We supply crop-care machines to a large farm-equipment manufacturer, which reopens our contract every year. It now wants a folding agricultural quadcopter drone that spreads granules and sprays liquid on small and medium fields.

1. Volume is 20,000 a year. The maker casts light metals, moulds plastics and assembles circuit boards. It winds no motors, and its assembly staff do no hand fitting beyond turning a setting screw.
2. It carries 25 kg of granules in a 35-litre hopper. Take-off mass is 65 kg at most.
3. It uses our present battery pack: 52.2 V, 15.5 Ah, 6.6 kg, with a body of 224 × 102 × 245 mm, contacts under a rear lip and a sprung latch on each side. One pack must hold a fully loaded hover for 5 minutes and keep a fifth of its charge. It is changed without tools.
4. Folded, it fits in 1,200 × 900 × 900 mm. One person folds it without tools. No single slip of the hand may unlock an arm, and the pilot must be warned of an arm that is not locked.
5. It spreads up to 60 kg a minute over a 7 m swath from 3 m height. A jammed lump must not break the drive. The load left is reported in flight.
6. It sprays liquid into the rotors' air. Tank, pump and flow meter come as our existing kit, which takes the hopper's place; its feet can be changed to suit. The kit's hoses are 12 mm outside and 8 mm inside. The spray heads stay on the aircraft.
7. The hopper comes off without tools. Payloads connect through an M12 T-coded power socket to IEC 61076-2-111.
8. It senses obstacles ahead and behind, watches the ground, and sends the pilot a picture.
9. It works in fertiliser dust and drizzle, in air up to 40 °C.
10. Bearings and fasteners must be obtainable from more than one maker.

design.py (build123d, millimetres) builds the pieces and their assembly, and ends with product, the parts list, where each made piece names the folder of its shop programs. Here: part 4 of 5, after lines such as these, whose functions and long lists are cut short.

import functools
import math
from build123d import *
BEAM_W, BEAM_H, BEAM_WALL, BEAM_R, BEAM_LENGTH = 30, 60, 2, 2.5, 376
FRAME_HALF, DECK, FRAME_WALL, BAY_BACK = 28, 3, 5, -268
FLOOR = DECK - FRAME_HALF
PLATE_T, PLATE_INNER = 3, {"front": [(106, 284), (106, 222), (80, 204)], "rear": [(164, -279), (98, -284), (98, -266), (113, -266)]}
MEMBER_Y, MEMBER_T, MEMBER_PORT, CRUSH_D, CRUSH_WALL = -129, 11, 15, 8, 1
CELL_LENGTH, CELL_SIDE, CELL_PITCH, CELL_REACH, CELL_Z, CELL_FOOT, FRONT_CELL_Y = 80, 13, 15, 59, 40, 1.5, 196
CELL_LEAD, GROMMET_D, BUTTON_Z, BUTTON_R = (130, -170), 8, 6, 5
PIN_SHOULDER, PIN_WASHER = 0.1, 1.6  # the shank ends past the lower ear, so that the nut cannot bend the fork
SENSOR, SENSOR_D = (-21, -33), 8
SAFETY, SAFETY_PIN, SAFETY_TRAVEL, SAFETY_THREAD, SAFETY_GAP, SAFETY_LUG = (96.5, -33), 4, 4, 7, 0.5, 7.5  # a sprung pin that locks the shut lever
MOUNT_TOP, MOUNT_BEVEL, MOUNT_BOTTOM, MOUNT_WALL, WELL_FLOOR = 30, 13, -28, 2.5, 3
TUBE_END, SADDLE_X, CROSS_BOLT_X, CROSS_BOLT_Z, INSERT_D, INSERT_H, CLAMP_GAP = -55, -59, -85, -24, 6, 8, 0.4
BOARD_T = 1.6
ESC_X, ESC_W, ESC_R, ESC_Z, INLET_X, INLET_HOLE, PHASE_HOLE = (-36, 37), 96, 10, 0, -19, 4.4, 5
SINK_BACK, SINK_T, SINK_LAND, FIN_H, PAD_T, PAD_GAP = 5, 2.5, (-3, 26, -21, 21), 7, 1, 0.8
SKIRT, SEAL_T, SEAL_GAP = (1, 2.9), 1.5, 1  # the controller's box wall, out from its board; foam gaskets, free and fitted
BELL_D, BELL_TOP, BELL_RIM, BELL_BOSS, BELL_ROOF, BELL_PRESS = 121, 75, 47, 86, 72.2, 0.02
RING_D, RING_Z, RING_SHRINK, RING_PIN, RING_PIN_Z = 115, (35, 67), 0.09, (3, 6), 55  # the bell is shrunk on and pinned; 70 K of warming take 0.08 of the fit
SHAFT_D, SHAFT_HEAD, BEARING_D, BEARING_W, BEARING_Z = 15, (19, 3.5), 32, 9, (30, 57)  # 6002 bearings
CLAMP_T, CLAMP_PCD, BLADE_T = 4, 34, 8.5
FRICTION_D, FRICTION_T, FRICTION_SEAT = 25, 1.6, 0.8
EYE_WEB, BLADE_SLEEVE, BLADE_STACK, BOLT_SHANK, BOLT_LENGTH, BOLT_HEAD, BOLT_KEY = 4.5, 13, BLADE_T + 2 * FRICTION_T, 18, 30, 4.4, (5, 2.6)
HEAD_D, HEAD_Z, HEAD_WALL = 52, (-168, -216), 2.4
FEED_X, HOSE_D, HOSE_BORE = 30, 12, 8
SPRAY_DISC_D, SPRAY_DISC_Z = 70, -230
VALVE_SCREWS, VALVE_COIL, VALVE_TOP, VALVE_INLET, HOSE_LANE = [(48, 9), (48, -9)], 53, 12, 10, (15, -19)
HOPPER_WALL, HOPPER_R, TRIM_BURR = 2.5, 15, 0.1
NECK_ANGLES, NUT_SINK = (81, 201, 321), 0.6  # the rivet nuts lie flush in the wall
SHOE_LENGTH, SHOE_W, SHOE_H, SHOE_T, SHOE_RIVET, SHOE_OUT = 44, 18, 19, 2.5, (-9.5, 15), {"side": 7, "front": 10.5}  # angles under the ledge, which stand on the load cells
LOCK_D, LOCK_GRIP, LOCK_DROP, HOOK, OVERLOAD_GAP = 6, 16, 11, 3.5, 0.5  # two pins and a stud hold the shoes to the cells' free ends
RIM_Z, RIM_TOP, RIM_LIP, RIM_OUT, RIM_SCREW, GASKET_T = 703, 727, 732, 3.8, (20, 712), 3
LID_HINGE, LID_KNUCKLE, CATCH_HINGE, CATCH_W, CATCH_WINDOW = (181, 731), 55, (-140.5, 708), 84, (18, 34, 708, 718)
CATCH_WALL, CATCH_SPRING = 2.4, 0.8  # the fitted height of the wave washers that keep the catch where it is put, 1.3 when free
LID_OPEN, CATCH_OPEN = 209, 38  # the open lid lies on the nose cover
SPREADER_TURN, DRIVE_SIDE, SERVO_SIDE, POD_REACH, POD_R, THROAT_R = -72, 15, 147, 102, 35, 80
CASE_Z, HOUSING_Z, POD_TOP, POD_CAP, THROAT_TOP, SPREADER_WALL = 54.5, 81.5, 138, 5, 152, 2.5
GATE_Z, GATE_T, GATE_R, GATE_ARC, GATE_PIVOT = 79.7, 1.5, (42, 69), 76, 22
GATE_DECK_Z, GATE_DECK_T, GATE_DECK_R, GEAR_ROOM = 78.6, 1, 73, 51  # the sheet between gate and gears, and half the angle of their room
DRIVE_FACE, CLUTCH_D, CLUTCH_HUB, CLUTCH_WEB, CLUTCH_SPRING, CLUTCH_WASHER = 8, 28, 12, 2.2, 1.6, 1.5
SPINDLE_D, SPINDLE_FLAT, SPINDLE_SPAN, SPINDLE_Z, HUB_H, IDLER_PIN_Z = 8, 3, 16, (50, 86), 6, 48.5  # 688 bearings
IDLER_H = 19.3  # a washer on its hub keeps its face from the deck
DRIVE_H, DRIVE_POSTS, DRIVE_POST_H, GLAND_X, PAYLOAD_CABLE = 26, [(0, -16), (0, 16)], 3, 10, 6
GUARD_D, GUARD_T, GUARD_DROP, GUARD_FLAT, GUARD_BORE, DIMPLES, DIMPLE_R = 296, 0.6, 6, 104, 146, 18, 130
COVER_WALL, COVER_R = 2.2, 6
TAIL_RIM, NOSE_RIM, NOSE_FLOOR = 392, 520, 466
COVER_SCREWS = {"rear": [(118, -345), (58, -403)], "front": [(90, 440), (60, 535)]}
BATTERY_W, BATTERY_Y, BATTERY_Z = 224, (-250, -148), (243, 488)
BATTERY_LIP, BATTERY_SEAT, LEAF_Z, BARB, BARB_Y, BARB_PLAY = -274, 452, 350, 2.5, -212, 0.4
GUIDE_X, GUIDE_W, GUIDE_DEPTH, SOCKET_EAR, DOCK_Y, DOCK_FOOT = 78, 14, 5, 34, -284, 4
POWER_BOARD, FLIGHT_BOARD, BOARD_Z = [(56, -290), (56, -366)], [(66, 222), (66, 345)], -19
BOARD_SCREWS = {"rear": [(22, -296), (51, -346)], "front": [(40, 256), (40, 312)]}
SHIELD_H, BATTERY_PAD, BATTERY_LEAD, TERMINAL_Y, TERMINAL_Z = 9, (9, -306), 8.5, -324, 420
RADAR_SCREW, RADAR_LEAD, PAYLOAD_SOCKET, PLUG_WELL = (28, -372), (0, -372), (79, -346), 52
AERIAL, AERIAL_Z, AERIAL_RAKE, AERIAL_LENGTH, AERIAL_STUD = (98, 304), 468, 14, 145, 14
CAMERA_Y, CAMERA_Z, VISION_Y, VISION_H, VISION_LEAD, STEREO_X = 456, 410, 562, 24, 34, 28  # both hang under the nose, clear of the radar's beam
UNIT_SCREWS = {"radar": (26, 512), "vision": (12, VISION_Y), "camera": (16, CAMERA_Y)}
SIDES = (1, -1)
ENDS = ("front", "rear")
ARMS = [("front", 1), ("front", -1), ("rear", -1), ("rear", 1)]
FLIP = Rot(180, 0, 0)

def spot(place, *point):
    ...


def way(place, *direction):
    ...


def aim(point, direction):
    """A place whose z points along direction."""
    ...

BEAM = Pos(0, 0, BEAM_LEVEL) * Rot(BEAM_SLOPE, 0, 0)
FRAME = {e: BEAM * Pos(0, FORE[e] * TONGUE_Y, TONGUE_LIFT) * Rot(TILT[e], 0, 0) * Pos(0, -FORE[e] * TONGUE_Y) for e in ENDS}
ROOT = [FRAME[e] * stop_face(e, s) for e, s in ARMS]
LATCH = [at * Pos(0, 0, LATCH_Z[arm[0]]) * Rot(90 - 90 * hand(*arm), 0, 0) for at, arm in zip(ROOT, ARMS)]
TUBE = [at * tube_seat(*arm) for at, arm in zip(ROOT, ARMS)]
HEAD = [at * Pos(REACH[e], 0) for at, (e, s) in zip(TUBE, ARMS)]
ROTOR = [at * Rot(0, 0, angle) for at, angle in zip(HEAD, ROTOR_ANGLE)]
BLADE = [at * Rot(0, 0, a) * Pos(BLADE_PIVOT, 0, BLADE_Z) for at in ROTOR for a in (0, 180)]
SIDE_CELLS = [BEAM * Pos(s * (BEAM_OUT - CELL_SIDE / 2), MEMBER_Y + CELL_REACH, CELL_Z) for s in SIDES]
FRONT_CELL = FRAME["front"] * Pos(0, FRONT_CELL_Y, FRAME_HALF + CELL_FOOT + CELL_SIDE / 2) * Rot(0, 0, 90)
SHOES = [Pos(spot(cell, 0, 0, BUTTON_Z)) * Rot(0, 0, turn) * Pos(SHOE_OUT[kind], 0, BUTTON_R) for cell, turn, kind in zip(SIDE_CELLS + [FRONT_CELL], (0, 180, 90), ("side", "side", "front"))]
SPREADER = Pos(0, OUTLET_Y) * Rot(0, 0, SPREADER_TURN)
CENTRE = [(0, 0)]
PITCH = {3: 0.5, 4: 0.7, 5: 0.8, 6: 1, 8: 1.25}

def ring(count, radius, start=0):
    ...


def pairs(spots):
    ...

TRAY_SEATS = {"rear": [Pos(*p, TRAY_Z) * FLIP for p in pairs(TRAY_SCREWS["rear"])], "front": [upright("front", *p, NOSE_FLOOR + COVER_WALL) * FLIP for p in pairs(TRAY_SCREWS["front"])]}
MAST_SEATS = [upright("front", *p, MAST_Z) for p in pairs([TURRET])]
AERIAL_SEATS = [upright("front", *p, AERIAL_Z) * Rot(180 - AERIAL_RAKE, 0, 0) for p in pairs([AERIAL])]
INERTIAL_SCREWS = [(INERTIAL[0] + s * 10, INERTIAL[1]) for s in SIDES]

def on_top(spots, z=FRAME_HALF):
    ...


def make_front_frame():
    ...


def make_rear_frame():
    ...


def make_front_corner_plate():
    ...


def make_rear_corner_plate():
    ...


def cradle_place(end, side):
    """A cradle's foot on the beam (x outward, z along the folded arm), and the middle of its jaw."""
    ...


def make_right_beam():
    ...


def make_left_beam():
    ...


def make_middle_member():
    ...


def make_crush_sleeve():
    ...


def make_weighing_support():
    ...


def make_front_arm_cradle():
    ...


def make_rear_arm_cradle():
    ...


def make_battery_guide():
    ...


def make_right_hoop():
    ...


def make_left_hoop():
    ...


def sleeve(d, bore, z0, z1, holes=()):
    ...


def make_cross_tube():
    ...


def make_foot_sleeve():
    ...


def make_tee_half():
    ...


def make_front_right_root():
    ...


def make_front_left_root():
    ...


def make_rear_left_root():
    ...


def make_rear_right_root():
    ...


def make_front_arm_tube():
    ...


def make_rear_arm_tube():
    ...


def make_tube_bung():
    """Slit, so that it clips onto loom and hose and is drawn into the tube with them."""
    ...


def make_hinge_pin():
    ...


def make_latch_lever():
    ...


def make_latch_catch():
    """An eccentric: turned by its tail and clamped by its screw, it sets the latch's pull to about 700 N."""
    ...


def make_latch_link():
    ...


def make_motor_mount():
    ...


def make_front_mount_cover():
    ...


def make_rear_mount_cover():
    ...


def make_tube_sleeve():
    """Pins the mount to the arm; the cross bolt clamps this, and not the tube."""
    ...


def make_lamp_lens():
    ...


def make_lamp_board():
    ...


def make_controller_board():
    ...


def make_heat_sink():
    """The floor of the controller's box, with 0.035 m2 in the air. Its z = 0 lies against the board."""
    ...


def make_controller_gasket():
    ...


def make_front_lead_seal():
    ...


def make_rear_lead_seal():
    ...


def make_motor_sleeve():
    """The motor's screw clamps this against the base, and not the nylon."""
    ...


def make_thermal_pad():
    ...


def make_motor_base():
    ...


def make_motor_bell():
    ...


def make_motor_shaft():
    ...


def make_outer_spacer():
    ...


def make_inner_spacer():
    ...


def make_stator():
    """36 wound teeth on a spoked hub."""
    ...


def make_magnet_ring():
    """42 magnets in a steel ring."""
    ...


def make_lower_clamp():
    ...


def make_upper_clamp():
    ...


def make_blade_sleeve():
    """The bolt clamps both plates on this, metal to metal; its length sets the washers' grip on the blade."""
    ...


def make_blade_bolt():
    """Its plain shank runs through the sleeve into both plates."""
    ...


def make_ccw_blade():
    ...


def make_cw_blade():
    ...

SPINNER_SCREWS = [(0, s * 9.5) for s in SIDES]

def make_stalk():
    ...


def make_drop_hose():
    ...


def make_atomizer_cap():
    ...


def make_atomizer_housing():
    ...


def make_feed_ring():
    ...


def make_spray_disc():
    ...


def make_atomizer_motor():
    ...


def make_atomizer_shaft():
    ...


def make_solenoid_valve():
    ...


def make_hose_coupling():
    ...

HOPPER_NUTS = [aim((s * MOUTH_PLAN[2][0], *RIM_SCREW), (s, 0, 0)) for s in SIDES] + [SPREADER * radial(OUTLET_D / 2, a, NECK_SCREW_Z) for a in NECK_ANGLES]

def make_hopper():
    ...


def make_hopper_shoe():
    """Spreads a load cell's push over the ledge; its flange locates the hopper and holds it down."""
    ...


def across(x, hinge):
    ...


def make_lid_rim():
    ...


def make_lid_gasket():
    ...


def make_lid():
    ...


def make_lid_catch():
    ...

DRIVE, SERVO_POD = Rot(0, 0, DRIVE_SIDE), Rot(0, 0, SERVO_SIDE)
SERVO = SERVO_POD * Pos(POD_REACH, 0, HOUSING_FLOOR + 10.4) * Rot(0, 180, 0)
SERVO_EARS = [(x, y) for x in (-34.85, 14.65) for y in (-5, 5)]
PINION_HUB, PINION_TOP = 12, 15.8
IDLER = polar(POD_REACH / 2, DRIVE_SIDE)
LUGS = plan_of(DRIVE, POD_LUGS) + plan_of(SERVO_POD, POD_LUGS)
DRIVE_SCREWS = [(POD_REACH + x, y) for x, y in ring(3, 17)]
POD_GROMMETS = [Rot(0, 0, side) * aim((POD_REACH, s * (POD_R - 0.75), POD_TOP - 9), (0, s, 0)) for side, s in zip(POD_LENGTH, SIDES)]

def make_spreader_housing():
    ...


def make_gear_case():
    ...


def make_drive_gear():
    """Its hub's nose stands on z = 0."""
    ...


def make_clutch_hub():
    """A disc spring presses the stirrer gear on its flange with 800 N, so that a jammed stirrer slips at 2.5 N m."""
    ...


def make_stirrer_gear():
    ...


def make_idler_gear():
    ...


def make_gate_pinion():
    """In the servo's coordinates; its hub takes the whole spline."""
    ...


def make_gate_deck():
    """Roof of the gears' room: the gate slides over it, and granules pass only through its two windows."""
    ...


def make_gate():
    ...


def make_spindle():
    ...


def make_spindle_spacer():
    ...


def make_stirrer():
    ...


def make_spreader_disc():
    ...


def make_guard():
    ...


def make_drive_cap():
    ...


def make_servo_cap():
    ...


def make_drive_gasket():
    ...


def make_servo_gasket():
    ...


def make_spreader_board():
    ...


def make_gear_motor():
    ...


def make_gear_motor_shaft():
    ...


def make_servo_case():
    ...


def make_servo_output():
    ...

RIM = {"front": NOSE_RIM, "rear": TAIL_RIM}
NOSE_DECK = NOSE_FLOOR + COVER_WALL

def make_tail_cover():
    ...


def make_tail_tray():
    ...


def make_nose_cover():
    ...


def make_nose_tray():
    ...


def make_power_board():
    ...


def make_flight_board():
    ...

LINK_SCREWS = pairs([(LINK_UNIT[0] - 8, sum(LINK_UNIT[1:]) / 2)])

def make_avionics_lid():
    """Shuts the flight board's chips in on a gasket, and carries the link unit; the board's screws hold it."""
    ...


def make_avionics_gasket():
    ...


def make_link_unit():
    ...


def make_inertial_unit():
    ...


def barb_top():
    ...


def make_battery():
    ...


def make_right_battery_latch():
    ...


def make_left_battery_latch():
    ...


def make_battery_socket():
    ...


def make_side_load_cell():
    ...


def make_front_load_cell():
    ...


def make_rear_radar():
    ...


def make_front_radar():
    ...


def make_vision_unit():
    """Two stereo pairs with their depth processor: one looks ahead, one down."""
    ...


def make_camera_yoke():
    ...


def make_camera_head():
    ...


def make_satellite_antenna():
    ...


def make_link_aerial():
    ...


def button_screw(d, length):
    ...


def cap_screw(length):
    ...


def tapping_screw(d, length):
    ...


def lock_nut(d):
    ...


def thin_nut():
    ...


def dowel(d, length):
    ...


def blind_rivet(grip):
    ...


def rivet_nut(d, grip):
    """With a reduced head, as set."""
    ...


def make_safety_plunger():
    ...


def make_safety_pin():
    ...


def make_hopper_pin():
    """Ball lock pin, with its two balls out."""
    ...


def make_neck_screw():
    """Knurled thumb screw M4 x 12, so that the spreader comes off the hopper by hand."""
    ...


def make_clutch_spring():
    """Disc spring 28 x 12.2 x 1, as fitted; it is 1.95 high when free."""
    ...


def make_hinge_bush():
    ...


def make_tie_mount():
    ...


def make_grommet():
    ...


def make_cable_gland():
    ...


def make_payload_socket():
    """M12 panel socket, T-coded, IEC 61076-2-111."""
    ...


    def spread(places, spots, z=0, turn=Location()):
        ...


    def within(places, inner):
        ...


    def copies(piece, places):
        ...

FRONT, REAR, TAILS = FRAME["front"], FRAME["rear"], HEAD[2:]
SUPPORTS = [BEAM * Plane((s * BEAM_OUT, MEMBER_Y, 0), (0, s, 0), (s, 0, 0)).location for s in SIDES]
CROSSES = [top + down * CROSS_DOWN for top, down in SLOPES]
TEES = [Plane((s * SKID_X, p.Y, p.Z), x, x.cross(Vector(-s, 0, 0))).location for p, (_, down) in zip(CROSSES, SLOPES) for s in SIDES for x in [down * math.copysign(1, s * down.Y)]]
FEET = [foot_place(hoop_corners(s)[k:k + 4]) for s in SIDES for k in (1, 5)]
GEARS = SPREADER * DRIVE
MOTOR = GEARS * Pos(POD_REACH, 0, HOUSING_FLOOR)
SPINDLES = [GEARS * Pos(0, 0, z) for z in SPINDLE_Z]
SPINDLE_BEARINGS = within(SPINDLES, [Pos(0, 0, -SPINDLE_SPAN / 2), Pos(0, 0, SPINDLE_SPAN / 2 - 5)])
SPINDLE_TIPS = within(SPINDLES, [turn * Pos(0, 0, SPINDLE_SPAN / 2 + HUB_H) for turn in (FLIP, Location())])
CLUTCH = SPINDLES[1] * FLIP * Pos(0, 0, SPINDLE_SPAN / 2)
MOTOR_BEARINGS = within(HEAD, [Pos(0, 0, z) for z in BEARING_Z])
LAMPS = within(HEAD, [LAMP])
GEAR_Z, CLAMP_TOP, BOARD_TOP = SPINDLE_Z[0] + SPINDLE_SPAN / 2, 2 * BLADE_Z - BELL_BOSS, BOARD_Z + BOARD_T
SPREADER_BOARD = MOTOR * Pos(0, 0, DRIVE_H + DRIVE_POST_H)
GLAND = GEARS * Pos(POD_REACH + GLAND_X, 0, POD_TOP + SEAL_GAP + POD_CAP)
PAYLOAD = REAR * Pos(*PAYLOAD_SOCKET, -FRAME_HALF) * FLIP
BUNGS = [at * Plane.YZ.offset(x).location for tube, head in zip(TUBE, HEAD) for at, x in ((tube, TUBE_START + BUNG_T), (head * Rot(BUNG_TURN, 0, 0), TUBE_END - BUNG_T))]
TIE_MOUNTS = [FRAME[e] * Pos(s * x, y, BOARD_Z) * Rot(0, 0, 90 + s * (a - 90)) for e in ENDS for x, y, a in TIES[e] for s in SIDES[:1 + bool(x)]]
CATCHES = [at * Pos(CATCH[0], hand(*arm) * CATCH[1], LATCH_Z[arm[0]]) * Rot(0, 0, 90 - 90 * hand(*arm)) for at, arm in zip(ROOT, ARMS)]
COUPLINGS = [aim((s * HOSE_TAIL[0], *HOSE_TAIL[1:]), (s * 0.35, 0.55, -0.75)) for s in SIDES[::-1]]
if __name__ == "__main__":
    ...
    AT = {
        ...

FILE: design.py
        "Lid pin": across(LID_KNUCKLE - 7, LID_HINGE),
        "Lid catch pin": across(CATCH_W / 2 - 7.5, CATCH_HINGE),
        "Lid catch washer": across(CATCH_W / 2 - CATCH_WALL - CATCH_SPRING, CATCH_HINGE),
        "Spindle washer": SPINDLE_TIPS[:2] + SPINDLE_TIPS[3:],
        "Clutch washer": SPINDLE_TIPS[2:3],
        "Spindle screw": [at * Pos(0, 0, washer) for at, washer in zip(SPINDLE_TIPS, (1, 1, CLUTCH_WASHER, 1))],
        "Case screw": spread([SPREADER], LUGS, CASE_Z - GUARD_T, FLIP),
        "Pod screw": spread([SPREADER], LUGS, POD_TOP + SEAL_GAP + POD_CAP),
        "Gear motor screw": spread([GEARS], DRIVE_SCREWS, HOUSING_Z, FLIP),
        "Servo screw": spread([SPREADER * SERVO], SERVO_EARS, 0, FLIP),
        "Pinion washer": [SPREADER * SERVO * Pos(0, 0, PINION_TOP)],
        "Pinion screw": [SPREADER * SERVO * Pos(0, 0, PINION_TOP + 0.8)],
        "Spreader board screw": spread([SPREADER_BOARD], DRIVE_POSTS, BOARD_T),
        "Panel nut": [PAYLOAD * Pos(0, 0, -DECK) * FLIP, GLAND * Pos(0, 0, -SPREADER_WALL) * FLIP],
        "Tie mount": TIE_MOUNTS,
        "Tie screw": spread(TIE_MOUNTS, CENTRE, BOARD_T),
        "Grommet": spread([BEAM], pairs([CELL_LEAD]), BEAM_H / 2) + within([SPREADER], POD_GROMMETS),
        "Power board screw": spread([REAR], pairs(BOARD_SCREWS["rear"]), BOARD_TOP),
        "Flight board screw": spread([FRONT], pairs(BOARD_SCREWS["front"]), BOARD_TOP + SHIELD_H),
        "Radar screw": spread([REAR], pairs([RADAR_SCREW]), FLOOR),
        "Sensor screw": spread([Location()], pairs([UNIT_SCREWS["radar"]]), NOSE_FLOOR, FLIP) + spread([Location()], pairs([UNIT_SCREWS["vision"], UNIT_SCREWS["camera"]]), NOSE_DECK),
        "Link screw": spread([FRONT], LINK_SCREWS, BOARD_TOP + SHIELD_H - 2, FLIP),
        "Inertial screw": spread([FRONT], INERTIAL_SCREWS, -FRAME_HALF, FLIP),
        "Tray screw": [FRAME[e] * at * Pos(0, 0, COVER_WALL) for e in ENDS for at in TRAY_SEATS[e]],
        "Cover screw": [at for e in ENDS for at in spread([Location()], pairs(COVER_SCREWS[e]), RIM[e] - WELL_FLOOR, FLIP)],
        "Satellite antenna": within([FRONT], MAST_SEATS),
        "Link aerial": within([FRONT], AERIAL_SEATS),
    }

    assembly = Compound(children=[
        BEAM * Pos(0, MEMBER_Y) * make_middle_member(),  # Middle member-1
        BEAM * make_right_beam(),  # Right beam-1
        BEAM * make_left_beam(),  # Left beam-1
        FRONT * make_front_frame(),  # Front frame-1
        REAR * make_rear_frame(),  # Rear frame-1
        *copies(make_front_corner_plate(), within([FRONT], [Pos(0, 0, FRAME_HALF), Pos(0, 0, FRAME_HALF + PLATE_T) * Rot(0, 180, 0)])),  # Front corner plate
        *copies(make_rear_corner_plate(), within([REAR], [Pos(0, 0, FRAME_HALF), Pos(0, 0, FRAME_HALF + PLATE_T) * Rot(0, 180, 0)])),  # Rear corner plate
        *copies(make_crush_sleeve(), AT["Crush sleeve"]),  # Crush sleeve
        *copies(make_weighing_support(), SUPPORTS),  # Weighing support
        *copies(make_side_load_cell(), SIDE_CELLS),  # Side load cell
        FRONT_CELL * make_front_load_cell(),  # Front load cell-1
        *copies(make_front_arm_cradle(), [BEAM * cradle_place("front", s)[0] for s in SIDES]),  # Front arm cradle
        *copies(make_rear_arm_cradle(), [BEAM * cradle_place("rear", s)[0] for s in SIDES]),  # Rear arm cradle
        *copies(make_battery_guide(), spread([REAR], pairs([(GUIDE_X, 0)]))),  # Battery guide
        make_right_hoop(),  # Right hoop-1
        make_left_hoop(),  # Left hoop-1
        *copies(make_cross_tube(), [aim((0, p.Y, p.Z), (1, 0, 0)) for p in CROSSES]),  # Cross tube
        *copies(make_tee_half(), within(TEES, [Location(), Rot(0, 180, 0)])),  # Tee half
        *copies(make_foot_sleeve(), FEET),  # Foot sleeve
        ROOT[0] * make_front_right_root(),  # Front right root-1
        ROOT[1] * make_front_left_root(),  # Front left root-1
        ROOT[2] * make_rear_left_root(),  # Rear left root-1
        ROOT[3] * make_rear_right_root(),  # Rear right root-1
        *copies(make_front_arm_tube(), TUBE[:2]),  # Front arm tube
        *copies(make_rear_arm_tube(), TUBE[2:]),  # Rear arm tube
        *copies(make_tube_bung(), BUNGS),  # Tube bung
        *copies(make_hinge_pin(), AT["Hinge pin"]),  # Hinge pin
        *copies(make_hinge_bush(), AT["Hinge bush"]),  # Hinge bush
        *copies(make_latch_lever(), LATCH),  # Latch lever
        *copies(make_latch_link(), LATCH),  # Latch link
        *copies(make_latch_catch(), CATCHES),  # Latch catch
        *copies(make_safety_plunger(), AT["Safety plunger"]),  # Safety plunger
        *copies(make_safety_pin(), AT["Safety plunger"]),  # Safety pin
        *copies(dowel(SENSOR_D, 13), AT["Latch sensor"]),  # Latch sensor
        *copies(make_motor_mount(), HEAD),  # Motor mount
        *copies(make_front_mount_cover(), HEAD[:2]),  # Front mount cover
        *copies(make_rear_mount_cover(), TAILS),  # Rear mount cover
        *copies(make_tube_sleeve(), AT["Tube sleeve"]),  # Tube sleeve
        *copies(make_lamp_lens(), LAMPS),  # Lamp lens
        *copies(make_lamp_board(), LAMPS),  # Lamp board
        *copies(make_controller_board(), spread(HEAD, CENTRE, ESC_Z)),  # Controller board
        *copies(make_heat_sink(), spread(HEAD, CENTRE, ESC_Z)),  # Heat sink
        *copies(make_thermal_pad(), spread(HEAD, CENTRE, ESC_Z)),  # Thermal pad
        *copies(make_controller_gasket(), spread(HEAD, CENTRE, ESC_Z - SINK_BACK + SINK_T)),  # Controller gasket
        *copies(make_front_lead_seal(), within(HEAD[:2], [Plane.YZ.location])),  # Front lead seal
        *copies(make_rear_lead_seal(), within(TAILS, [Plane.YZ.location])),  # Rear lead seal
        *copies(make_motor_sleeve(), AT["Motor sleeve"]),  # Motor sleeve
        *copies(dowel(*RING_PIN), AT["Ring pin"]),  # Ring pin
        *copies(make_motor_base(), HEAD),  # Motor base
        *copies(make_stator(), HEAD),  # Stator
        *copies(make_magnet_ring(), ROTOR),  # Magnet ring
        *copies(make_motor_bell(), ROTOR),  # Motor bell
        *copies(make_motor_shaft(), ROTOR),  # Motor shaft
        *copies(sleeve(BEARING_D, 20.6, 0, BEARING_W), MOTOR_BEARINGS),  # Motor bearing outer ring
        *copies(sleeve(20.4, SHAFT_D, 0, BEARING_W), MOTOR_BEARINGS),  # Motor bearing inner ring
        *copies(make_outer_spacer(), HEAD),  # Outer spacer
        *copies(make_inner_spacer(), HEAD),  # Inner spacer
        *copies(make_lower_clamp(), spread(ROTOR, CENTRE, BELL_BOSS)),  # Lower clamp
        *copies(make_upper_clamp(), spread(ROTOR, CENTRE, CLAMP_TOP - CLAMP_T)),  # Upper clamp
        *copies(make_ccw_blade(), BLADE[0:2] + BLADE[4:6]),  # CCW blade
        *copies(make_cw_blade(), BLADE[2:4] + BLADE[6:8]),  # CW blade
        *copies(make_blade_sleeve(), spread(BLADE, CENTRE, -BLADE_STACK / 2)),  # Blade sleeve
        *copies(sleeve(FRICTION_D, BLADE_SLEEVE + 0.2, 0, FRICTION_T), within(BLADE, [Pos(0, 0, -BLADE_T / 2 - FRICTION_T), Pos(0, 0, BLADE_T / 2)])),  # Friction washer
        *copies(make_stalk(), TAILS),  # Stalk
        *copies(make_drop_hose(), spread(TAILS, [(FEED_X, 0)])),  # Drop hose
        *copies(make_atomizer_cap(), TAILS),  # Atomizer cap
        *copies(make_atomizer_housing(), TAILS),  # Atomizer housing
        *copies(make_feed_ring(), TAILS),  # Feed ring
        *copies(make_spray_disc(), TAILS),  # Spray disc
        *copies(make_atomizer_motor(), TAILS),  # Atomizer motor
        *copies(make_atomizer_shaft(), TAILS),  # Atomizer shaft
        *copies(make_solenoid_valve(), TAILS),  # Solenoid valve
        *copies(make_hose_coupling(), COUPLINGS),  # Hose coupling
        make_hopper(),  # Hopper-1
        *copies(make_hopper_shoe(), SHOES),  # Hopper shoe

        *copies(blind_rivet(SHOE_T + HOPPER_WALL), AT["Shoe rivet"]),  # Shoe rivet
        *copies(make_hopper_pin(), AT["Hopper pin"]),  # Hopper pin
        make_lid_rim(),  # Lid rim-1
        Pos(0, 0, RIM_TOP) * make_lid_gasket(),  # Lid gasket-1
        make_lid(),  # Lid-1
        make_lid_catch(),  # Lid catch-1
        SPREADER * make_spreader_housing(),  # Spreader housing-1
        SPREADER * make_gear_case(),  # Gear case-1
        SPREADER * Pos(0, 0, CASE_Z - GUARD_T) * make_guard(),  # Guard-1
        GEARS * Pos(0, 0, POD_TOP) * make_drive_gasket(),  # Drive gasket-1
        GEARS * Pos(0, 0, SEAL_GAP) * make_drive_cap(),  # Drive cap-1
        SPREADER * SERVO_POD * Pos(0, 0, POD_TOP) * make_servo_gasket(),  # Servo gasket-1
        SPREADER * SERVO_POD * Pos(0, 0, SEAL_GAP) * make_servo_cap(),  # Servo cap-1
        *copies(make_drive_gear(), spread([GEARS], [(0, 0), (POD_REACH, 0)], GEAR_Z)),  # Drive gear
        GEARS * Pos(POD_REACH / 2, 0, GEAR_Z) * make_idler_gear(),  # Idler gear-1
        GEARS * Pos(POD_REACH / 2, 0, GEAR_Z + IDLER_H) * sleeve(10, 5.3, 0, 1),  # Idler washer-1
        CLUTCH * make_stirrer_gear(),  # Stirrer gear-1
        CLUTCH * make_clutch_hub(),  # Clutch hub-1
        CLUTCH * Pos(0, 0, HUB_H - CLUTCH_SPRING) * make_clutch_spring(),  # Clutch spring-1
        *copies(sleeve(16, 4.3, 0, CLUTCH_WASHER), AT["Clutch washer"]),  # Clutch washer
        *copies(sleeve(9, 3.2, 0, 0.8), AT["Pinion washer"]),  # Pinion washer
        SPREADER * Pos(0, 0, GATE_DECK_Z) * make_gate_deck(),  # Gate deck-1
        SPINDLES[1] * Pos(0, 0, SPINDLE_SPAN / 2) * make_stirrer(),  # Stirrer-1
        GEARS * make_spreader_disc(),  # Spreader disc-1
        *copies(make_spindle(), SPINDLES),  # Spindle
        *copies(make_spindle_spacer(), SPINDLES),  # Spindle spacer
        *copies(sleeve(16, 12, 0, 5), SPINDLE_BEARINGS),  # Spindle bearing outer ring
        *copies(sleeve(11.8, SPINDLE_D, 0, 5), SPINDLE_BEARINGS),  # Spindle bearing inner ring
        SPREADER * Pos(*IDLER, IDLER_PIN_Z) * dowel(5, 30),  # Idler pin-1
        SPREADER * Pos(0, 0, GATE_Z) * make_gate(),  # Gate-1
        SPREADER * SERVO * make_gate_pinion(),  # Gate pinion-1
        SPREADER * SERVO * make_servo_case(),  # Servo case-1
        SPREADER * SERVO * make_servo_output(),  # Servo output-1
        MOTOR * make_gear_motor(),  # Gear motor-1
        MOTOR * make_gear_motor_shaft(),  # Gear motor shaft-1
        SPREADER_BOARD * make_spreader_board(),  # Spreader board-1
        GLAND * make_cable_gland(),  # Cable gland-1
        PAYLOAD * make_payload_socket(),  # Payload socket-1
        make_tail_cover(),  # Tail cover-1
        make_tail_tray(),  # Tail tray-1
        make_nose_cover(),  # Nose cover-1
        make_nose_tray(),  # Nose tray-1
        REAR * Pos(0, 0, BOARD_Z) * make_power_board(),  # Power board-1
        FRONT * Pos(0, 0, BOARD_Z) * make_flight_board(),  # Flight board-1
        FRONT * Pos(0, 0, BOARD_TOP) * make_avionics_lid(),  # Avionics lid-1
        FRONT * Pos(0, 0, BOARD_TOP) * make_avionics_gasket(),  # Avionics gasket-1
        FRONT * Pos(0, 0, BOARD_TOP + SHIELD_H) * make_link_unit(),  # Link unit-1
        FRONT * Pos(0, 0, FLOOR) * make_inertial_unit(),  # Inertial unit-1
        make_battery(),  # Battery-1
        make_right_battery_latch(),  # Right battery latch-1
        make_left_battery_latch(),  # Left battery latch-1
        make_battery_socket(),  # Battery socket-1
        make_rear_radar(),  # Rear radar-1
        make_front_radar(),  # Front radar-1
        make_vision_unit(),  # Vision unit-1
        make_camera_yoke(),  # Camera yoke-1
        Pos(0, CAMERA_Y, CAMERA_Z) * make_camera_head(),  # Camera head-1
        *copies(make_satellite_antenna(), AT["Satellite antenna"]),  # Satellite antenna
        *copies(make_link_aerial(), AT["Link aerial"]),  # Link aerial
        *copies(make_tie_mount(), AT["Tie mount"]),  # Tie mount
        *copies(make_grommet(), AT["Grommet"]),  # Grommet
        *copies(button_screw(3, 6), AT["Tie screw"]),  # Tie screw
        *copies(button_screw(6, 10), AT["Beam screw"]),  # Beam screw
        *copies(cap_screw(55), AT["Member screw"]),  # Member screw
        *copies(cap_screw(55), AT["Cross bolt"]),  # Cross bolt
        *copies(sleeve(INSERT_D, 5, -INSERT_H, 0), AT["Mount insert"]),  # Mount insert
        *copies(button_screw(5, 25), AT["Cell screw"]),  # Cell screw
        *copies(button_screw(5, 14), AT["Cradle screw"]),  # Cradle screw
        *copies(button_screw(5, 16), AT["Clamp screw"]),  # Clamp screw
        *copies(button_screw(5, 16), AT["Catch screw"]),  # Catch screw
        *copies(button_screw(5, 16), AT["Motor screw"]),  # Motor screw
        *copies(cap_screw(40), AT["Leg bolt"]),  # Leg bolt
        *copies(button_screw(5, 12), AT["Plate screw"]),  # Plate screw
        *copies(button_screw(4, 8), AT["Spindle screw"]),  # Spindle screw
        *copies(button_screw(4, 8), AT["Tray screw"]),  # Tray screw
        *copies(button_screw(4, 12), AT["Dock screw"]),  # Dock screw
        *copies(button_screw(4, 10), AT["Radar screw"]),  # Radar screw
        *copies(button_screw(4, 16), AT["Tee screw"]),  # Tee screw
        *copies(button_screw(6, 12), AT["Shaft screw"]),  # Shaft screw
        *copies(make_blade_bolt(), AT["Blade bolt"]),  # Blade bolt
        *copies(button_screw(3, 8), AT["Atomizer motor screw"]),  # Atomizer motor screw
        *copies(button_screw(3, 8), AT["Spray disc screw"]),  # Spray disc screw
        *copies(button_screw(3, 8), AT["Valve screw"]),  # Valve screw
        *copies(button_screw(3, 8), AT["Gear motor screw"]),  # Gear motor screw
        *copies(button_screw(3, 8), AT["Sensor screw"]),  # Sensor screw
        *copies(button_screw(3, 8), AT["Link screw"]),  # Link screw
        *copies(button_screw(3, 8), AT["Inertial screw"]),  # Inertial screw
        *copies(button_screw(3, 6), AT["Pinion screw"]),  # Pinion screw
        *copies(button_screw(3, 6), AT["Spreader board screw"]),  # Spreader board screw
        *copies(button_screw(3, 6), AT["Power board screw"]),  # Power board screw
        *copies(button_screw(3, 16), AT["Flight board screw"]),  # Flight board screw
        *copies(tapping_screw(3.5, 16), AT["Mount screw"]),  # Mount screw
        *copies(tapping_screw(3.5, 16), AT["Pod screw"]),  # Pod screw
        *copies(tapping_screw(3.5, 16), AT["Cover screw"]),  # Cover screw
        *copies(button_screw(4, 12), AT["Rim screw"]),  # Rim screw
        *copies(make_neck_screw(), AT["Neck screw"]),  # Neck screw
        *copies(tapping_screw(3.5, 9.5), AT["Servo screw"]),  # Servo screw
        *copies(tapping_screw(3.5, 38), AT["Case screw"]),  # Case screw
        *copies(tapping_screw(2.9, 16), AT["Controller screw"]),  # Controller screw
        *copies(tapping_screw(2.9, 22), AT["Lamp screw"]),  # Lamp screw
        *copies(tapping_screw(2.9, 13), AT["Atomizer cap screw"]),  # Atomizer cap screw
        *copies(lock_nut(5), AT["Leg nut"]),  # Leg nut
        *copies(lock_nut(4), AT["Tee nut"]),  # Tee nut
        *copies(lock_nut(8), AT["Hinge nut"]),  # Hinge nut
        *copies(lock_nut(8), AT["Blade nut"]),  # Blade nut
        *copies(dowel(4, 20), AT["Lever pin"]),  # Lever pin
        *copies(dowel(4, 12), AT["Guide pin"]),  # Guide pin
        *copies(dowel(3, 14), AT["Lid pin"]),  # Lid pin
        *copies(dowel(3, 8), AT["Lid catch pin"]),  # Lid catch pin
        *copies(sleeve(7, 3.2, 0, CATCH_SPRING), AT["Lid catch washer"]),  # Lid catch washer
        *copies(rivet_nut(5, BEAM_WALL), AT["Rivet nut"]),  # Rivet nut
        *copies(rivet_nut(4, HOPPER_WALL - NUT_SINK + 0.05), AT["Hopper nut"]),  # Hopper nut
        *copies(blind_rivet(5.2), AT["Root rivet"]),  # Root rivet
        *copies(blind_rivet(5.1), AT["Stalk rivet"]),  # Stalk rivet
        *copies(sleeve(18, 6.4, 0, 1.6), AT["Shaft washer"]),  # Shaft washer
        *copies(sleeve(16, 8.4, 0, PIN_WASHER), AT["Hinge washer"]),  # Hinge washer
        *copies(sleeve(15, 5.3, 0, 1), AT["Motor washer"]),  # Motor washer
        *copies(sleeve(12, 4.3, 0, 1), AT["Spindle washer"]),  # Spindle washer
        *copies(thin_nut(), AT["Panel nut"]),  # Panel nut
    ])

    def named(piece, *numbers):
        return [f"{piece}-{n}" for n in numbers]

    def share(k, counts):
        """Arm k's copies, of pieces with so many to an arm."""
        return [f"{piece}-{k * n + i + 1}" for piece, n in counts.items() for i in range(n)]

    def put(names, place=Location(), toward=(0, 0, 1), travel=60):
        return {"put": [names] if isinstance(names, str) else names, "from": way(place, *toward), "travel": travel}

    def fit(piece, *numbers, travel=35):
        """Steps for these fasteners, one for each direction."""
        steps = {}
        for n in numbers or range(1, len(AT[piece]) + 1):
            at = AT[piece][n - 1]
            steps.setdefault(tuple(round(v, 3) for v in way(at, 0, 0, 1)), put([], at, travel=travel))["put"].append(f"{piece}-{n}")
        return list(steps.values())

    def fit_arm(piece, k, n, travel=35):
        return fit(piece, *range(k * n + 1, k * n + n + 1), travel=travel)

    def hinge(name, on, place, axis=(0, 0, 1), **more):
        return {"name": name, "type": "hinge", "on": on, "moves": name, "at": place.position, "axis": way(place, *axis), **more}

    def made(material, finish, *names):
        return {name: {"folder": name.lower().replace(" ", "_"), "material": material, "finish": finish} for name in names}

    def unit(name, material, finish, grams, threads=()):
        return {"bought": name, "material": material, "finish": finish, "grams": grams, **({"threads": list(threads)} if threads else {})}

    def tapped(places, d, depth, male=False, pitch=None):
        return [{"male": male, "d": d, "pitch": pitch or PITCH[d], "from": at.position, "to": spot(at, 0, 0, -depth)} for at in places]

    DOWN, WORLD = (0, 0, -1), [Location()]
    ARM = [f"{e} {'right' if s > 0 else 'left'}" for e, s in ARMS]
    ROOTS = [f"{name.capitalize()} root-1" for name in ARM]
    TUBES, MOUNT_COVERS, LEAD_SEALS = [[f"{e.capitalize()} {piece}-{k % 2 + 1}" for k, (e, s) in enumerate(ARMS)] for piece in ("arm tube", "mount cover", "lead seal")]
    CRADLES = [f"{e.capitalize()} arm cradle-{1 if s > 0 else 2}" for e, s in ARMS]
    BLADES = [share(k // 2, {("CCW blade", "CW blade")[k % 2]: 2}) for k in range(4)]
    DRIVE_MOTOR = "frameless outrunner motor, wound stator 100 x 28 and magnet ring, 59 rpm/V, 52 V, 4600 W"
    SPINNER = "sealed brushless motor 32 x 34 with driver, 52 V, 100 W, 14000 rpm"
    GEAR_MOTOR = "flat brushless gear motor 42 mm with driver, 52 V, 200 W, 1300 rpm, 1.25 N m"  # 72 kg/min take 0.85 N m on the swept-back vanes, and the stirrer 0.25
    GATE_SERVO = "hobby servo standard 65 g, digital, 270 deg, 3.2 N m"
    GIMBAL = "camera on a one-axis servo gimbal, CAN and 100BASE-T1, 12 V, 3 W"
    PLUNGER = f"index plunger M8 x {SAFETY_THREAD}, sprung pin {SAFETY_PIN}, travel {SAFETY_TRAVEL}, no rest position, with locking patch, stainless steel"
    PACK = "lithium battery pack 14S, 52.2 V, 15.5 Ah, with protection, thermistor, switch and sprung latches"
    BLACK, GREY = "#1c1d20 plastic", "#9aa0aa plastic"

    pieces = {
        **made("aluminium A380", "black paint", "Front frame", "Rear frame", "Weighing support", "Latch lever", "Motor base", "Motor bell", *(name[:-2] for name in ROOTS)),
        **made("aluminium A380", "aluminium", "Heat sink", "Avionics lid"),
        **made("aluminium 6061-T6", "black paint", "Right beam", "Left beam", "Middle member", "Cross tube", "Stalk", "Lower clamp", "Upper clamp", "Hopper shoe"),
        **made("aluminium 6061-T6", "black paint", "Right hoop", "Left hoop"),
        **made("aluminium 5052-H32", "black paint", "Front corner plate", "Rear corner plate"),
        **made("aluminium 6061-T6", "aluminium", "Outer spacer", "Inner spacer", "Spindle spacer", "Crush sleeve"),
        **made("stainless steel 304", "stainless steel", "Gate", "Gate deck", "Guard", "Tube sleeve", "Motor sleeve"),
        **made("stainless steel 303", "stainless steel", "Motor shaft", "Spindle", "Blade sleeve"),
        **made("stainless steel 420", "stainless steel", "Hinge pin", "Blade bolt", "Latch link", "Latch catch"),
        **made("PA6-GF30", BLACK, "Motor mount", "Front mount cover", "Rear mount cover", "Tee half", "Battery guide", "Atomizer cap", "Atomizer housing", "Feed ring", "Spray disc",
               "Spreader housing", "Gear case", "Drive cap", "Servo cap", "Stirrer", "Spreader disc", "Lid rim", "Lid catch"),
        **made("PA6-GF30", "#c9cacd plastic", "CCW blade", "CW blade"),
        **made("acetal (POM)", "white plastic", "Idler gear", "Stirrer gear"),
        **made("sintered stainless steel", "stainless steel", "Drive gear", "Gate pinion", "Clutch hub"),
        **made("PC-ABS", GREY, "Tail cover", "Tail tray", "Nose cover", "Nose tray"),
        **made("HDPE", "#f1f2ee plastic", "Hopper"),
        **made("ASA", "#f4f4f4 plastic", "Lid"),
        **made("PC", "#f2f4ff plastic", "Lamp lens"),
        **made("TPU", "black rubber", "Front arm cradle", "Rear arm cradle"),  # 64 Shore D
        **made("rubber EPDM", "black rubber", "Foot sleeve", "Tube bung", "Front lead seal", "Rear lead seal"),
        **made("silicone", "white rubber", "Drop hose"),
        **made("silicone", "grey rubber", "Thermal pad"),
        **made("foam", "black rubber", "Lid gasket", "Controller gasket", "Avionics gasket", "Drive gasket", "Servo gasket"),
        **made("FR4", "green plastic", "Power board", "Flight board", "Controller board", "Lamp board", "Spreader board"),
        "Front arm tube": unit("carbon fibre tube 42 x 39, cut to 561 and drilled", "carbon fibre", "#26282c plastic", 166),
        "Rear arm tube": unit("carbon fibre tube 42 x 39, cut to 527 and drilled", "carbon fibre", "#26282c plastic", 156),
        "Stator": unit(DRIVE_MOTOR, "electrical steel and copper", "copper", 800),
        "Magnet ring": unit(DRIVE_MOTOR, "steel", "black paint", 420),
        "Atomizer motor": unit(SPINNER, "aluminium", "aluminium", 115, tapped(spread(WORLD, SPINNER_SCREWS, HEAD_Z[1] + HEAD_WALL, FLIP), 3, 7)),
        "Atomizer shaft": unit(SPINNER, "stainless steel", "stainless steel", 4.6, tapped([Pos(0, 0, SPRAY_DISC_Z + 3) * FLIP], 3, 6)),
        "Gear motor": unit(GEAR_MOTOR, "steel", "aluminium", 250, tapped(spread(WORLD, ring(3, 17), 0, FLIP), 3, 7) + tapped(on_top(DRIVE_POSTS, DRIVE_H + DRIVE_POST_H), 3, 6)),
        "Gear motor shaft": unit(GEAR_MOTOR, "stainless steel", "stainless steel", 14),
        "Servo case": unit(GATE_SERVO, "pa6, glass-filled", "black plastic", 63.8),
        "Servo output": unit(GATE_SERVO, "brass", "brass", 1.2, tapped([Pos(0, 0, 15.4)], 3, 5.2)),
        "Camera yoke": unit(GIMBAL, "PC", BLACK, 45, tapped(on_top(pairs([UNIT_SCREWS["camera"]]), NOSE_FLOOR), 3, 7)),
        "Camera head": unit(GIMBAL, "PC", BLACK, 30),
        "Solenoid valve": unit("solenoid valve 2/2 for liquids, closed at rest, 12 V, 3 W, FKM seals, 8 mm barbed spigots", "PP", BLACK, 55, tapped(spread(WORLD, VALVE_SCREWS, MOUNT_BOTTOM + MOUNT_WALL, FLIP), 3, 7)),
        "Hose coupling": unit("hose plug with union nut, for hose 12 x 8", "PP", BLACK, 9),
        "Battery": unit(PACK, "PC", "#34373b plastic", 6586),
        "Right battery latch": unit(PACK, "PC", BLACK, 7),
        "Left battery latch": unit(PACK, "PC", BLACK, 7),
        "Battery socket": unit("blade socket for the battery, 60 V, 300 A, 400 A for seconds, with data contacts and leads", "PBT", BLACK, 130),
        "Side load cell": unit("potted beam load cell 80 x 13 x 13, 50 kg, side fixing, with overload stop and cross hole", "aluminium", "black paint", 31,
                               tapped([aim((CELL_SIDE / 2, s * CELL_PITCH / 2 - CELL_REACH, 0), (1, 0, 0)) for s in SIDES], 5, CELL_SIDE)),
        "Front load cell": unit("potted beam load cell 80 x 13 x 13, 50 kg, foot fixing, with overload stop and stud", "aluminium", "black paint", 31),
        "Rear radar": unit("phased-array radar module, 12 V, 4 W", "PC", "#22262e plastic", 220, tapped(spread([REAR], pairs([RADAR_SCREW]), -FRAME_HALF), 4, 9)),
        "Front radar": unit("phased-array radar module, 12 V, 10 W", "PC", "#22262e plastic", 260, tapped(spread(WORLD, pairs([UNIT_SCREWS["radar"]]), NOSE_DECK, FLIP), 3, 7)),
        "Vision unit": unit("camera module with two stereo pairs and depth processor, CAN and 100BASE-T1, 12 V, 5 W", "aluminium", BLACK, 95, tapped(on_top(pairs([UNIT_SCREWS["vision"]]), NOSE_FLOOR), 3, 7)),
        "Link unit": unit("sealed video and control radio module, 2.4 and 5.8 GHz, two aerials at 27 dBm, two 100BASE-T1 inputs and a UART, 12 V, 8 W", "aluminium", "black paint", 80,
                          tapped(spread(WORLD, LINK_SCREWS, 0, FLIP), 3, 7)),
        "Inertial unit": unit("sealed inertial sensor module, damped inside, with UART, 5 V, 0.5 W", "aluminium", "black paint", 35, tapped(spread(WORLD, INERTIAL_SCREWS, 0, FLIP), 3, 7)),
        "Satellite antenna": unit("GNSS helix antenna 24 x 28 on a mast, M5 stud", "PC", BLACK, 28, tapped(WORLD, 5, 8, True)),
        "Link aerial": unit("rod aerial 2.4 and 5.8 GHz, 145 long, M5 stud", "PC", BLACK, 18, tapped(WORLD, 5, AERIAL_STUD, True)),
        "Latch sensor": unit("potted Hall proximity sensor 8 x 13 with bias magnet, 12 V", "PBT", BLACK, 3),
        "Payload socket": unit("M12 power panel socket, T-coded, 4 pins, 63 V, 12 A", "brass", "nickel", 16, tapped(WORLD, 12, 7, True, 1.5)),
        "Panel nut": unit("gland lock nut M12 x 1.5, 15 across flats", "brass", "nickel", 2, tapped([Pos(0, 0, 3)], 12, 3, pitch=1.5)),
        "Hinge bush": unit("flanged plain bush 10 x 12 x 15, flange 18, plastic", "filled pa6 with solid lubricant", "dark grey plastic", 0.96),
        "Hinge washer": {"bought": "ISO7089 M8", "finish": "stainless steel"},
        "Idler washer": {"bought": "ISO7089 M5", "finish": "stainless steel"},
        "Safety plunger": unit(PLUNGER, "stainless steel", "stainless steel", 5, tapped(WORLD, 8, SAFETY_THREAD, True)),
        "Safety pin": unit(PLUNGER, "steel pin with a pa6 knob", BLACK, 6),
        "Hopper pin": unit(f"ball lock pin {LOCK_D} x {LOCK_GRIP}, button handle, stainless steel", "stainless steel", "blackened steel", 10),
        "Shoe rivet": unit("blind rivet 4 x 12 for soft plastics, folding, dome, aluminium, grip 3 to 6", "aluminium", "aluminium", 0.7),
        "Clutch spring": unit("disc spring DIN 2093 28 x 12.2 x 1, 1.95 high when free", "spring steel", "blackened steel", 3.9),
        "Clutch washer": unit("large washer M4, 4.3 x 16 x 1.5, stainless steel", "stainless steel", "stainless steel", 2.2),
        "Friction washer": unit("glass-filled ptfe thrust washer 13.2 x 25 x 1.6", "PTFE", "white plastic", 1.2),
        "Shaft washer": unit("large washer ISO7093 M6, 18 x 1.6, stainless steel", "stainless steel", "stainless steel", 2.8),
        "Motor washer": unit("large washer ISO7093 M5, 15 x 1, stainless steel", "stainless steel", "stainless steel", 1.2),
        "Spindle washer": unit("large washer ISO7093 M4, 12 x 1, stainless steel", "stainless steel", "stainless steel", 0.8),
        "Pinion washer": unit("large washer ISO7093 M3, 9 x 0.8, stainless steel", "stainless steel", "stainless steel", 0.35),
        "Rivet nut": unit("blind rivet nut M5, reduced head, sheet 0.5-3, steel", "steel", "zinc steel", 1.64, tapped([Pos(0, 0, -BEAM_WALL - 1.3)], 5, 5.5)),
        "Hopper nut": unit("blind rivet nut M4, reduced head, sheet 0.5-3, stainless steel", "stainless steel", "stainless steel", 1.1, tapped([Pos(0, 0, -3.15)], 4, 4.5)),
        "Root rivet": unit("blind rivet 4 x 10, dome, stainless steel, grip 5 to 6.5", "stainless steel", "stainless steel", 1.3),
        "Stalk rivet": unit("blind rivet 4 x 10, dome, aluminium, grip 5 to 6.5", "aluminium", "aluminium", 0.7),
        "Tie mount": unit("screw-fixed cable tie saddle 15 x 9", "PA6", BLACK, 0.6),
        "Grommet": unit("rubber grommet 5 x 8 x 11 for 2 mm sheet", "rubber", "black rubber", 0.4),
        "Cable gland": {"bought": "GLAND M12"},
        **{f"{what} bearing {race} ring": {"bought": f"BEARING {size}"} for what, size in (("Motor", "6002 2RS C3"), ("Spindle", "688 2RS")) for race in ("outer", "inner")},
        "Beam screw": {"bought": "ISO7380 M6x10 with locking patch", "finish": "stainless steel"},
        "Member screw": {"bought": "ISO4762 M5x55 with locking patch", "finish": "stainless steel"},
        "Cross bolt": {"bought": "ISO4762 M5x55 with locking patch", "finish": "stainless steel"},
        "Mount insert": {"bought": "INSERT M5x8"},
        "Cell screw": {"bought": "ISO7380 M5x25 with locking patch", "finish": "stainless steel"},
        "Cradle screw": {"bought": "ISO7380 M5x14 with locking patch", "finish": "stainless steel"},
        "Clamp screw": {"bought": "ISO7380 M5x16 with locking patch", "finish": "stainless steel"},
        "Catch screw": {"bought": "ISO7380 M5x16 with locking patch", "finish": "stainless steel"},
        "Motor screw": {"bought": "ISO7380 M5x16 with locking patch", "finish": "stainless steel"},
        "Leg bolt": {"bought": "ISO4762 M5x40", "finish": "stainless steel"},
        "Plate screw": {"bought": "ISO7380 M5x12 with locking patch", "finish": "stainless steel"},
        "Spindle screw": {"bought": "ISO7380 M4x8 with locking patch", "finish": "stainless steel"},
        "Tray screw": {"bought": "ISO7380 M4x8 with locking patch", "finish": "stainless steel"},
        "Dock screw": {"bought": "ISO7380 M4x12 with locking patch", "finish": "stainless steel"},
        "Radar screw": {"bought": "ISO7380 M4x10 with locking patch", "finish": "stainless steel"},
        "Tee screw": {"bought": "ISO7380 M4x16", "finish": "stainless steel"},
        "Shaft screw": {"bought": "ISO7380 M6x12 with locking patch", "finish": "stainless steel"},
        "Atomizer motor screw": {"bought": "ISO7380 M3x8 with locking patch", "finish": "stainless steel"},
        "Spray disc screw": {"bought": "ISO7380 M3x8 with locking patch", "finish": "stainless steel"},
        "Valve screw": {"bought": "ISO7380 M3x8 with locking patch", "finish": "stainless steel"},
        "Gear motor screw": {"bought": "ISO7380 M3x8 with locking patch", "finish": "stainless steel"},
        "Sensor screw": {"bought": "ISO7380 M3x8 with locking patch", "finish": "stainless steel"},
        "Link screw": {"bought": "ISO7380 M3x8 with locking patch", "finish": "stainless steel"},
        "Inertial screw": {"bought": "ISO7380 M3x8 with locking patch", "finish": "stainless steel"},
        "Tie screw": {"bought": "ISO7380 M3x6 with locking patch", "finish": "stainless steel"},
        "Pinion screw": {"bought": "ISO7380 M3x6 with locking patch", "finish": "stainless steel"},
        "Spreader board screw": {"bought": "ISO7380 M3x6 with locking patch", "finish": "stainless steel"},
        "Power board screw": {"bought": "ISO7380 M3x6 with locking patch", "finish": "stainless steel"},
        "Flight board screw": {"bought": "ISO7380 M3x16 with locking patch", "finish": "stainless steel"},
        "Mount screw": {"bought": "TAPPING 3.5x16", "finish": "stainless steel"},
        "Pod screw": {"bought": "TAPPING 3.5x16", "finish": "stainless steel"},
        "Cover screw": {"bought": "TAPPING 3.5x16", "finish": "stainless steel"},
        "Rim screw": {"bought": "ISO7380 M4x12 with locking patch", "finish": "stainless steel"},
        "Neck screw": unit("knurled thumb screw DIN 464 M4 x 12, stainless steel", "stainless steel", "stainless steel", 8.8, tapped(WORLD, 4, 12, True)),
        "Servo screw": {"bought": "TAPPING 3.5x9.5", "finish": "stainless steel"},
        "Case screw": {"bought": "TAPPING 3.5x38", "finish": "stainless steel"},
        "Controller screw": {"bought": "TAPPING 2.9x16", "finish": "stainless steel"},
        "Lamp screw": {"bought": "TAPPING 2.9x22", "finish": "stainless steel"},
        "Atomizer cap screw": {"bought": "TAPPING 2.9x13", "finish": "stainless steel"},
        "Leg nut": {"bought": "ISO7040 M5", "finish": "stainless steel"},
        "Tee nut": {"bought": "ISO10511 M4", "finish": "stainless steel"},
        "Hinge nut": {"bought": "ISO7040 M8", "finish": "stainless steel"},
        "Blade nut": {"bought": "ISO7040 M8", "finish": "stainless steel"},
        "Guide pin": {"bought": "ISO2338 4x12", "finish": "stainless steel"},
        "Ring pin": {"bought": "ISO2338 3x6", "finish": "stainless steel"},
        "Lever pin": unit("hardened dowel pin 4 m6 x 20, stainless steel C1, ISO 8734", "hardened steel", "stainless steel", 1.97),
        "Idler pin": unit("dowel pin 5 x 30, knurled for 10 at one end", "stainless steel", "stainless steel", 4.6),
        "Lid pin": unit("knurled hinge pin 3 x 14", "stainless steel", "stainless steel", 0.8),
        "Lid catch pin": unit("knurled hinge pin 3 x 8", "stainless steel", "stainless steel", 0.4),
        "Lid catch washer": unit("wave washer M3, 3.2 x 7 x 0.5, 1.3 high when free", "stainless steel", "stainless steel", 0.12),
    }
    pieces["Drop hose"]["tube"] = HOSE_D
    for rivet in ("Root rivet", "Stalk rivet", "Shoe rivet", "Rivet nut", "Hopper nut"):
        pieces[rivet]["set"] = True

    bodies = {
        "frame": ["Middle member-1"],
        "spreader motor": ["Gear motor shaft-1", "Drive gear-2"],
        "idler": ["Idler gear-1", "Idler washer-1"],
        **{name: share(k, {"Spindle": 1, "Spindle spacer": 1, "Spindle bearing inner ring": 2, "Spindle screw": 2}) + own
           for k, (name, own) in enumerate((("spreader disc", ["Spreader disc-1", "Drive gear-1", "Spindle washer-1", "Spindle washer-2"]),
                                            ("stirrer", ["Stirrer-1", "Stirrer gear-1", "Clutch hub-1", "Clutch spring-1", "Clutch washer-1", "Spindle washer-3"])))},
        "gate": ["Gate-1"],
        "gate servo": ["Servo output-1", "Gate pinion-1", "Pinion washer-1", "Pinion screw-1"],
        "camera tilt": ["Camera head-1"],
        "lid": ["Lid-1"],
        "lid catch": ["Lid catch-1"],
        "battery": ["Battery-1"],
        "right battery latch": ["Right battery latch-1"],
        "left battery latch": ["Left battery latch-1"],
    }
    joints = [
        hinge("spreader disc", "frame", SPINDLES[0]),
        hinge("stirrer", "frame", SPINDLES[1]),
        hinge("idler", "frame", SPREADER * Pos(*IDLER, GEAR_Z)),
        hinge("spreader motor", "frame", MOTOR),
        hinge("gate", "frame", SPREADER * Pos(0, 0, GATE_Z), range=[0, 90]),
        hinge("gate servo", "frame", SPREADER * SERVO, DOWN),
        hinge("camera tilt", "frame", Pos(0, CAMERA_Y, CAMERA_Z), (-1, 0, 0), range=[0, 90]),
        hinge("lid catch", "frame", Pos(0, *CATCH_HINGE), (1, 0, 0), range=[0, CATCH_OPEN], holds_by=["Lid catch washer-1", "Lid catch-1"]),
        hinge("lid", "frame", Pos(0, *LID_HINGE), (-1, 0, 0), range=[0, LID_OPEN], after={"lid catch": CATCH_OPEN}, holds_by=["Lid catch-1", "Lid-1"]),
        {"name": "battery", "type": "slide", "on": "frame", "moves": "battery", "at": [0, BATTERY_Y[0], BATTERY_SEAT], "axis": [0, 0, 1], "range": [0, 260], "comes_out": True,
         "holds_by": "hand", "after": {"right battery latch": 2.5, "left battery latch": 2.5}},  # seated, its barbs hold it; only lifted is it in the hand
        *[hinge(f"{name} battery latch", "battery", Pos(s * (BATTERY_W / 2 - 4), barb_top().Y, LEAF_Z + 4), (0, -s, 0), range=[0, 2.6], holds_by=[f"{name.capitalize()} battery latch-1", "Battery-1"])
          for name, s in (("right", 1), ("left", -1))],
    ]
    drives = [
        {"joint": "spreader disc", "by": ["Gear motor-1", "Gear motor shaft-1"], "rated": 1.15, "peak": 1.8, "speed": 7800},
        {"joint": "gate", "by": ["Servo case-1", "Servo output-1"], "rated": 3, "peak": 8, "speed": 120},
        {"joint": "camera tilt", "by": ["Camera yoke-1", "Camera head-1"], "rated": 0.03, "peak": 0.08, "speed": 90},
    ]
    joins = [
        *[[f"Rivet nut-{n + 1}", ("Right beam-1", "Left beam-1")[n // 2], "crimp"] for n in range(4)],
        *[[f"Hopper nut-{n + 1}", "Hopper-1", "crimp"] for n in range(len(HOPPER_NUTS))],
        *[[f"Foot sleeve-{n + 1}", ("Right hoop-1", "Left hoop-1")[n // 2], "press"] for n in range(4)],
        *[[f"Hopper shoe-{n}", f"Side load cell-{n}", "rests"] for n in (1, 2)],  # the front shoe is hooked over its cell's stud
        *[[f"Shoe rivet-{n + 1}", "Hopper-1", "stake"] for n in range(len(AT["Shoe rivet"]))],
        *[[f"Hopper pin-{n}", f"Side load cell-{n}", "snap"] for n in (1, 2)],
        *[[f"Spindle bearing outer ring-{n + 1}", ("Gear case-1", "Spreader housing-1")[n // 2], "glue"] for n in range(4)],
        *[[f"Spindle bearing inner ring-{n + 1}", f"Spindle-{n // 2 + 1}", "press"] for n in range(4)],
        *[[f"{pin}-{n}", "Lid rim-1", "press"] for pin in ("Lid pin", "Lid catch pin") for n in (1, 2)],
        ["Lid gasket-1", "Lid rim-1", "glue"], ["Avionics gasket-1", "Flight board-1", "glue"], ["Idler pin-1", "Gear case-1", "press"], ["Drive gear-2", "Gear motor shaft-1", "press"],
    ]
    stops, loops, arm_steps = [], [], []
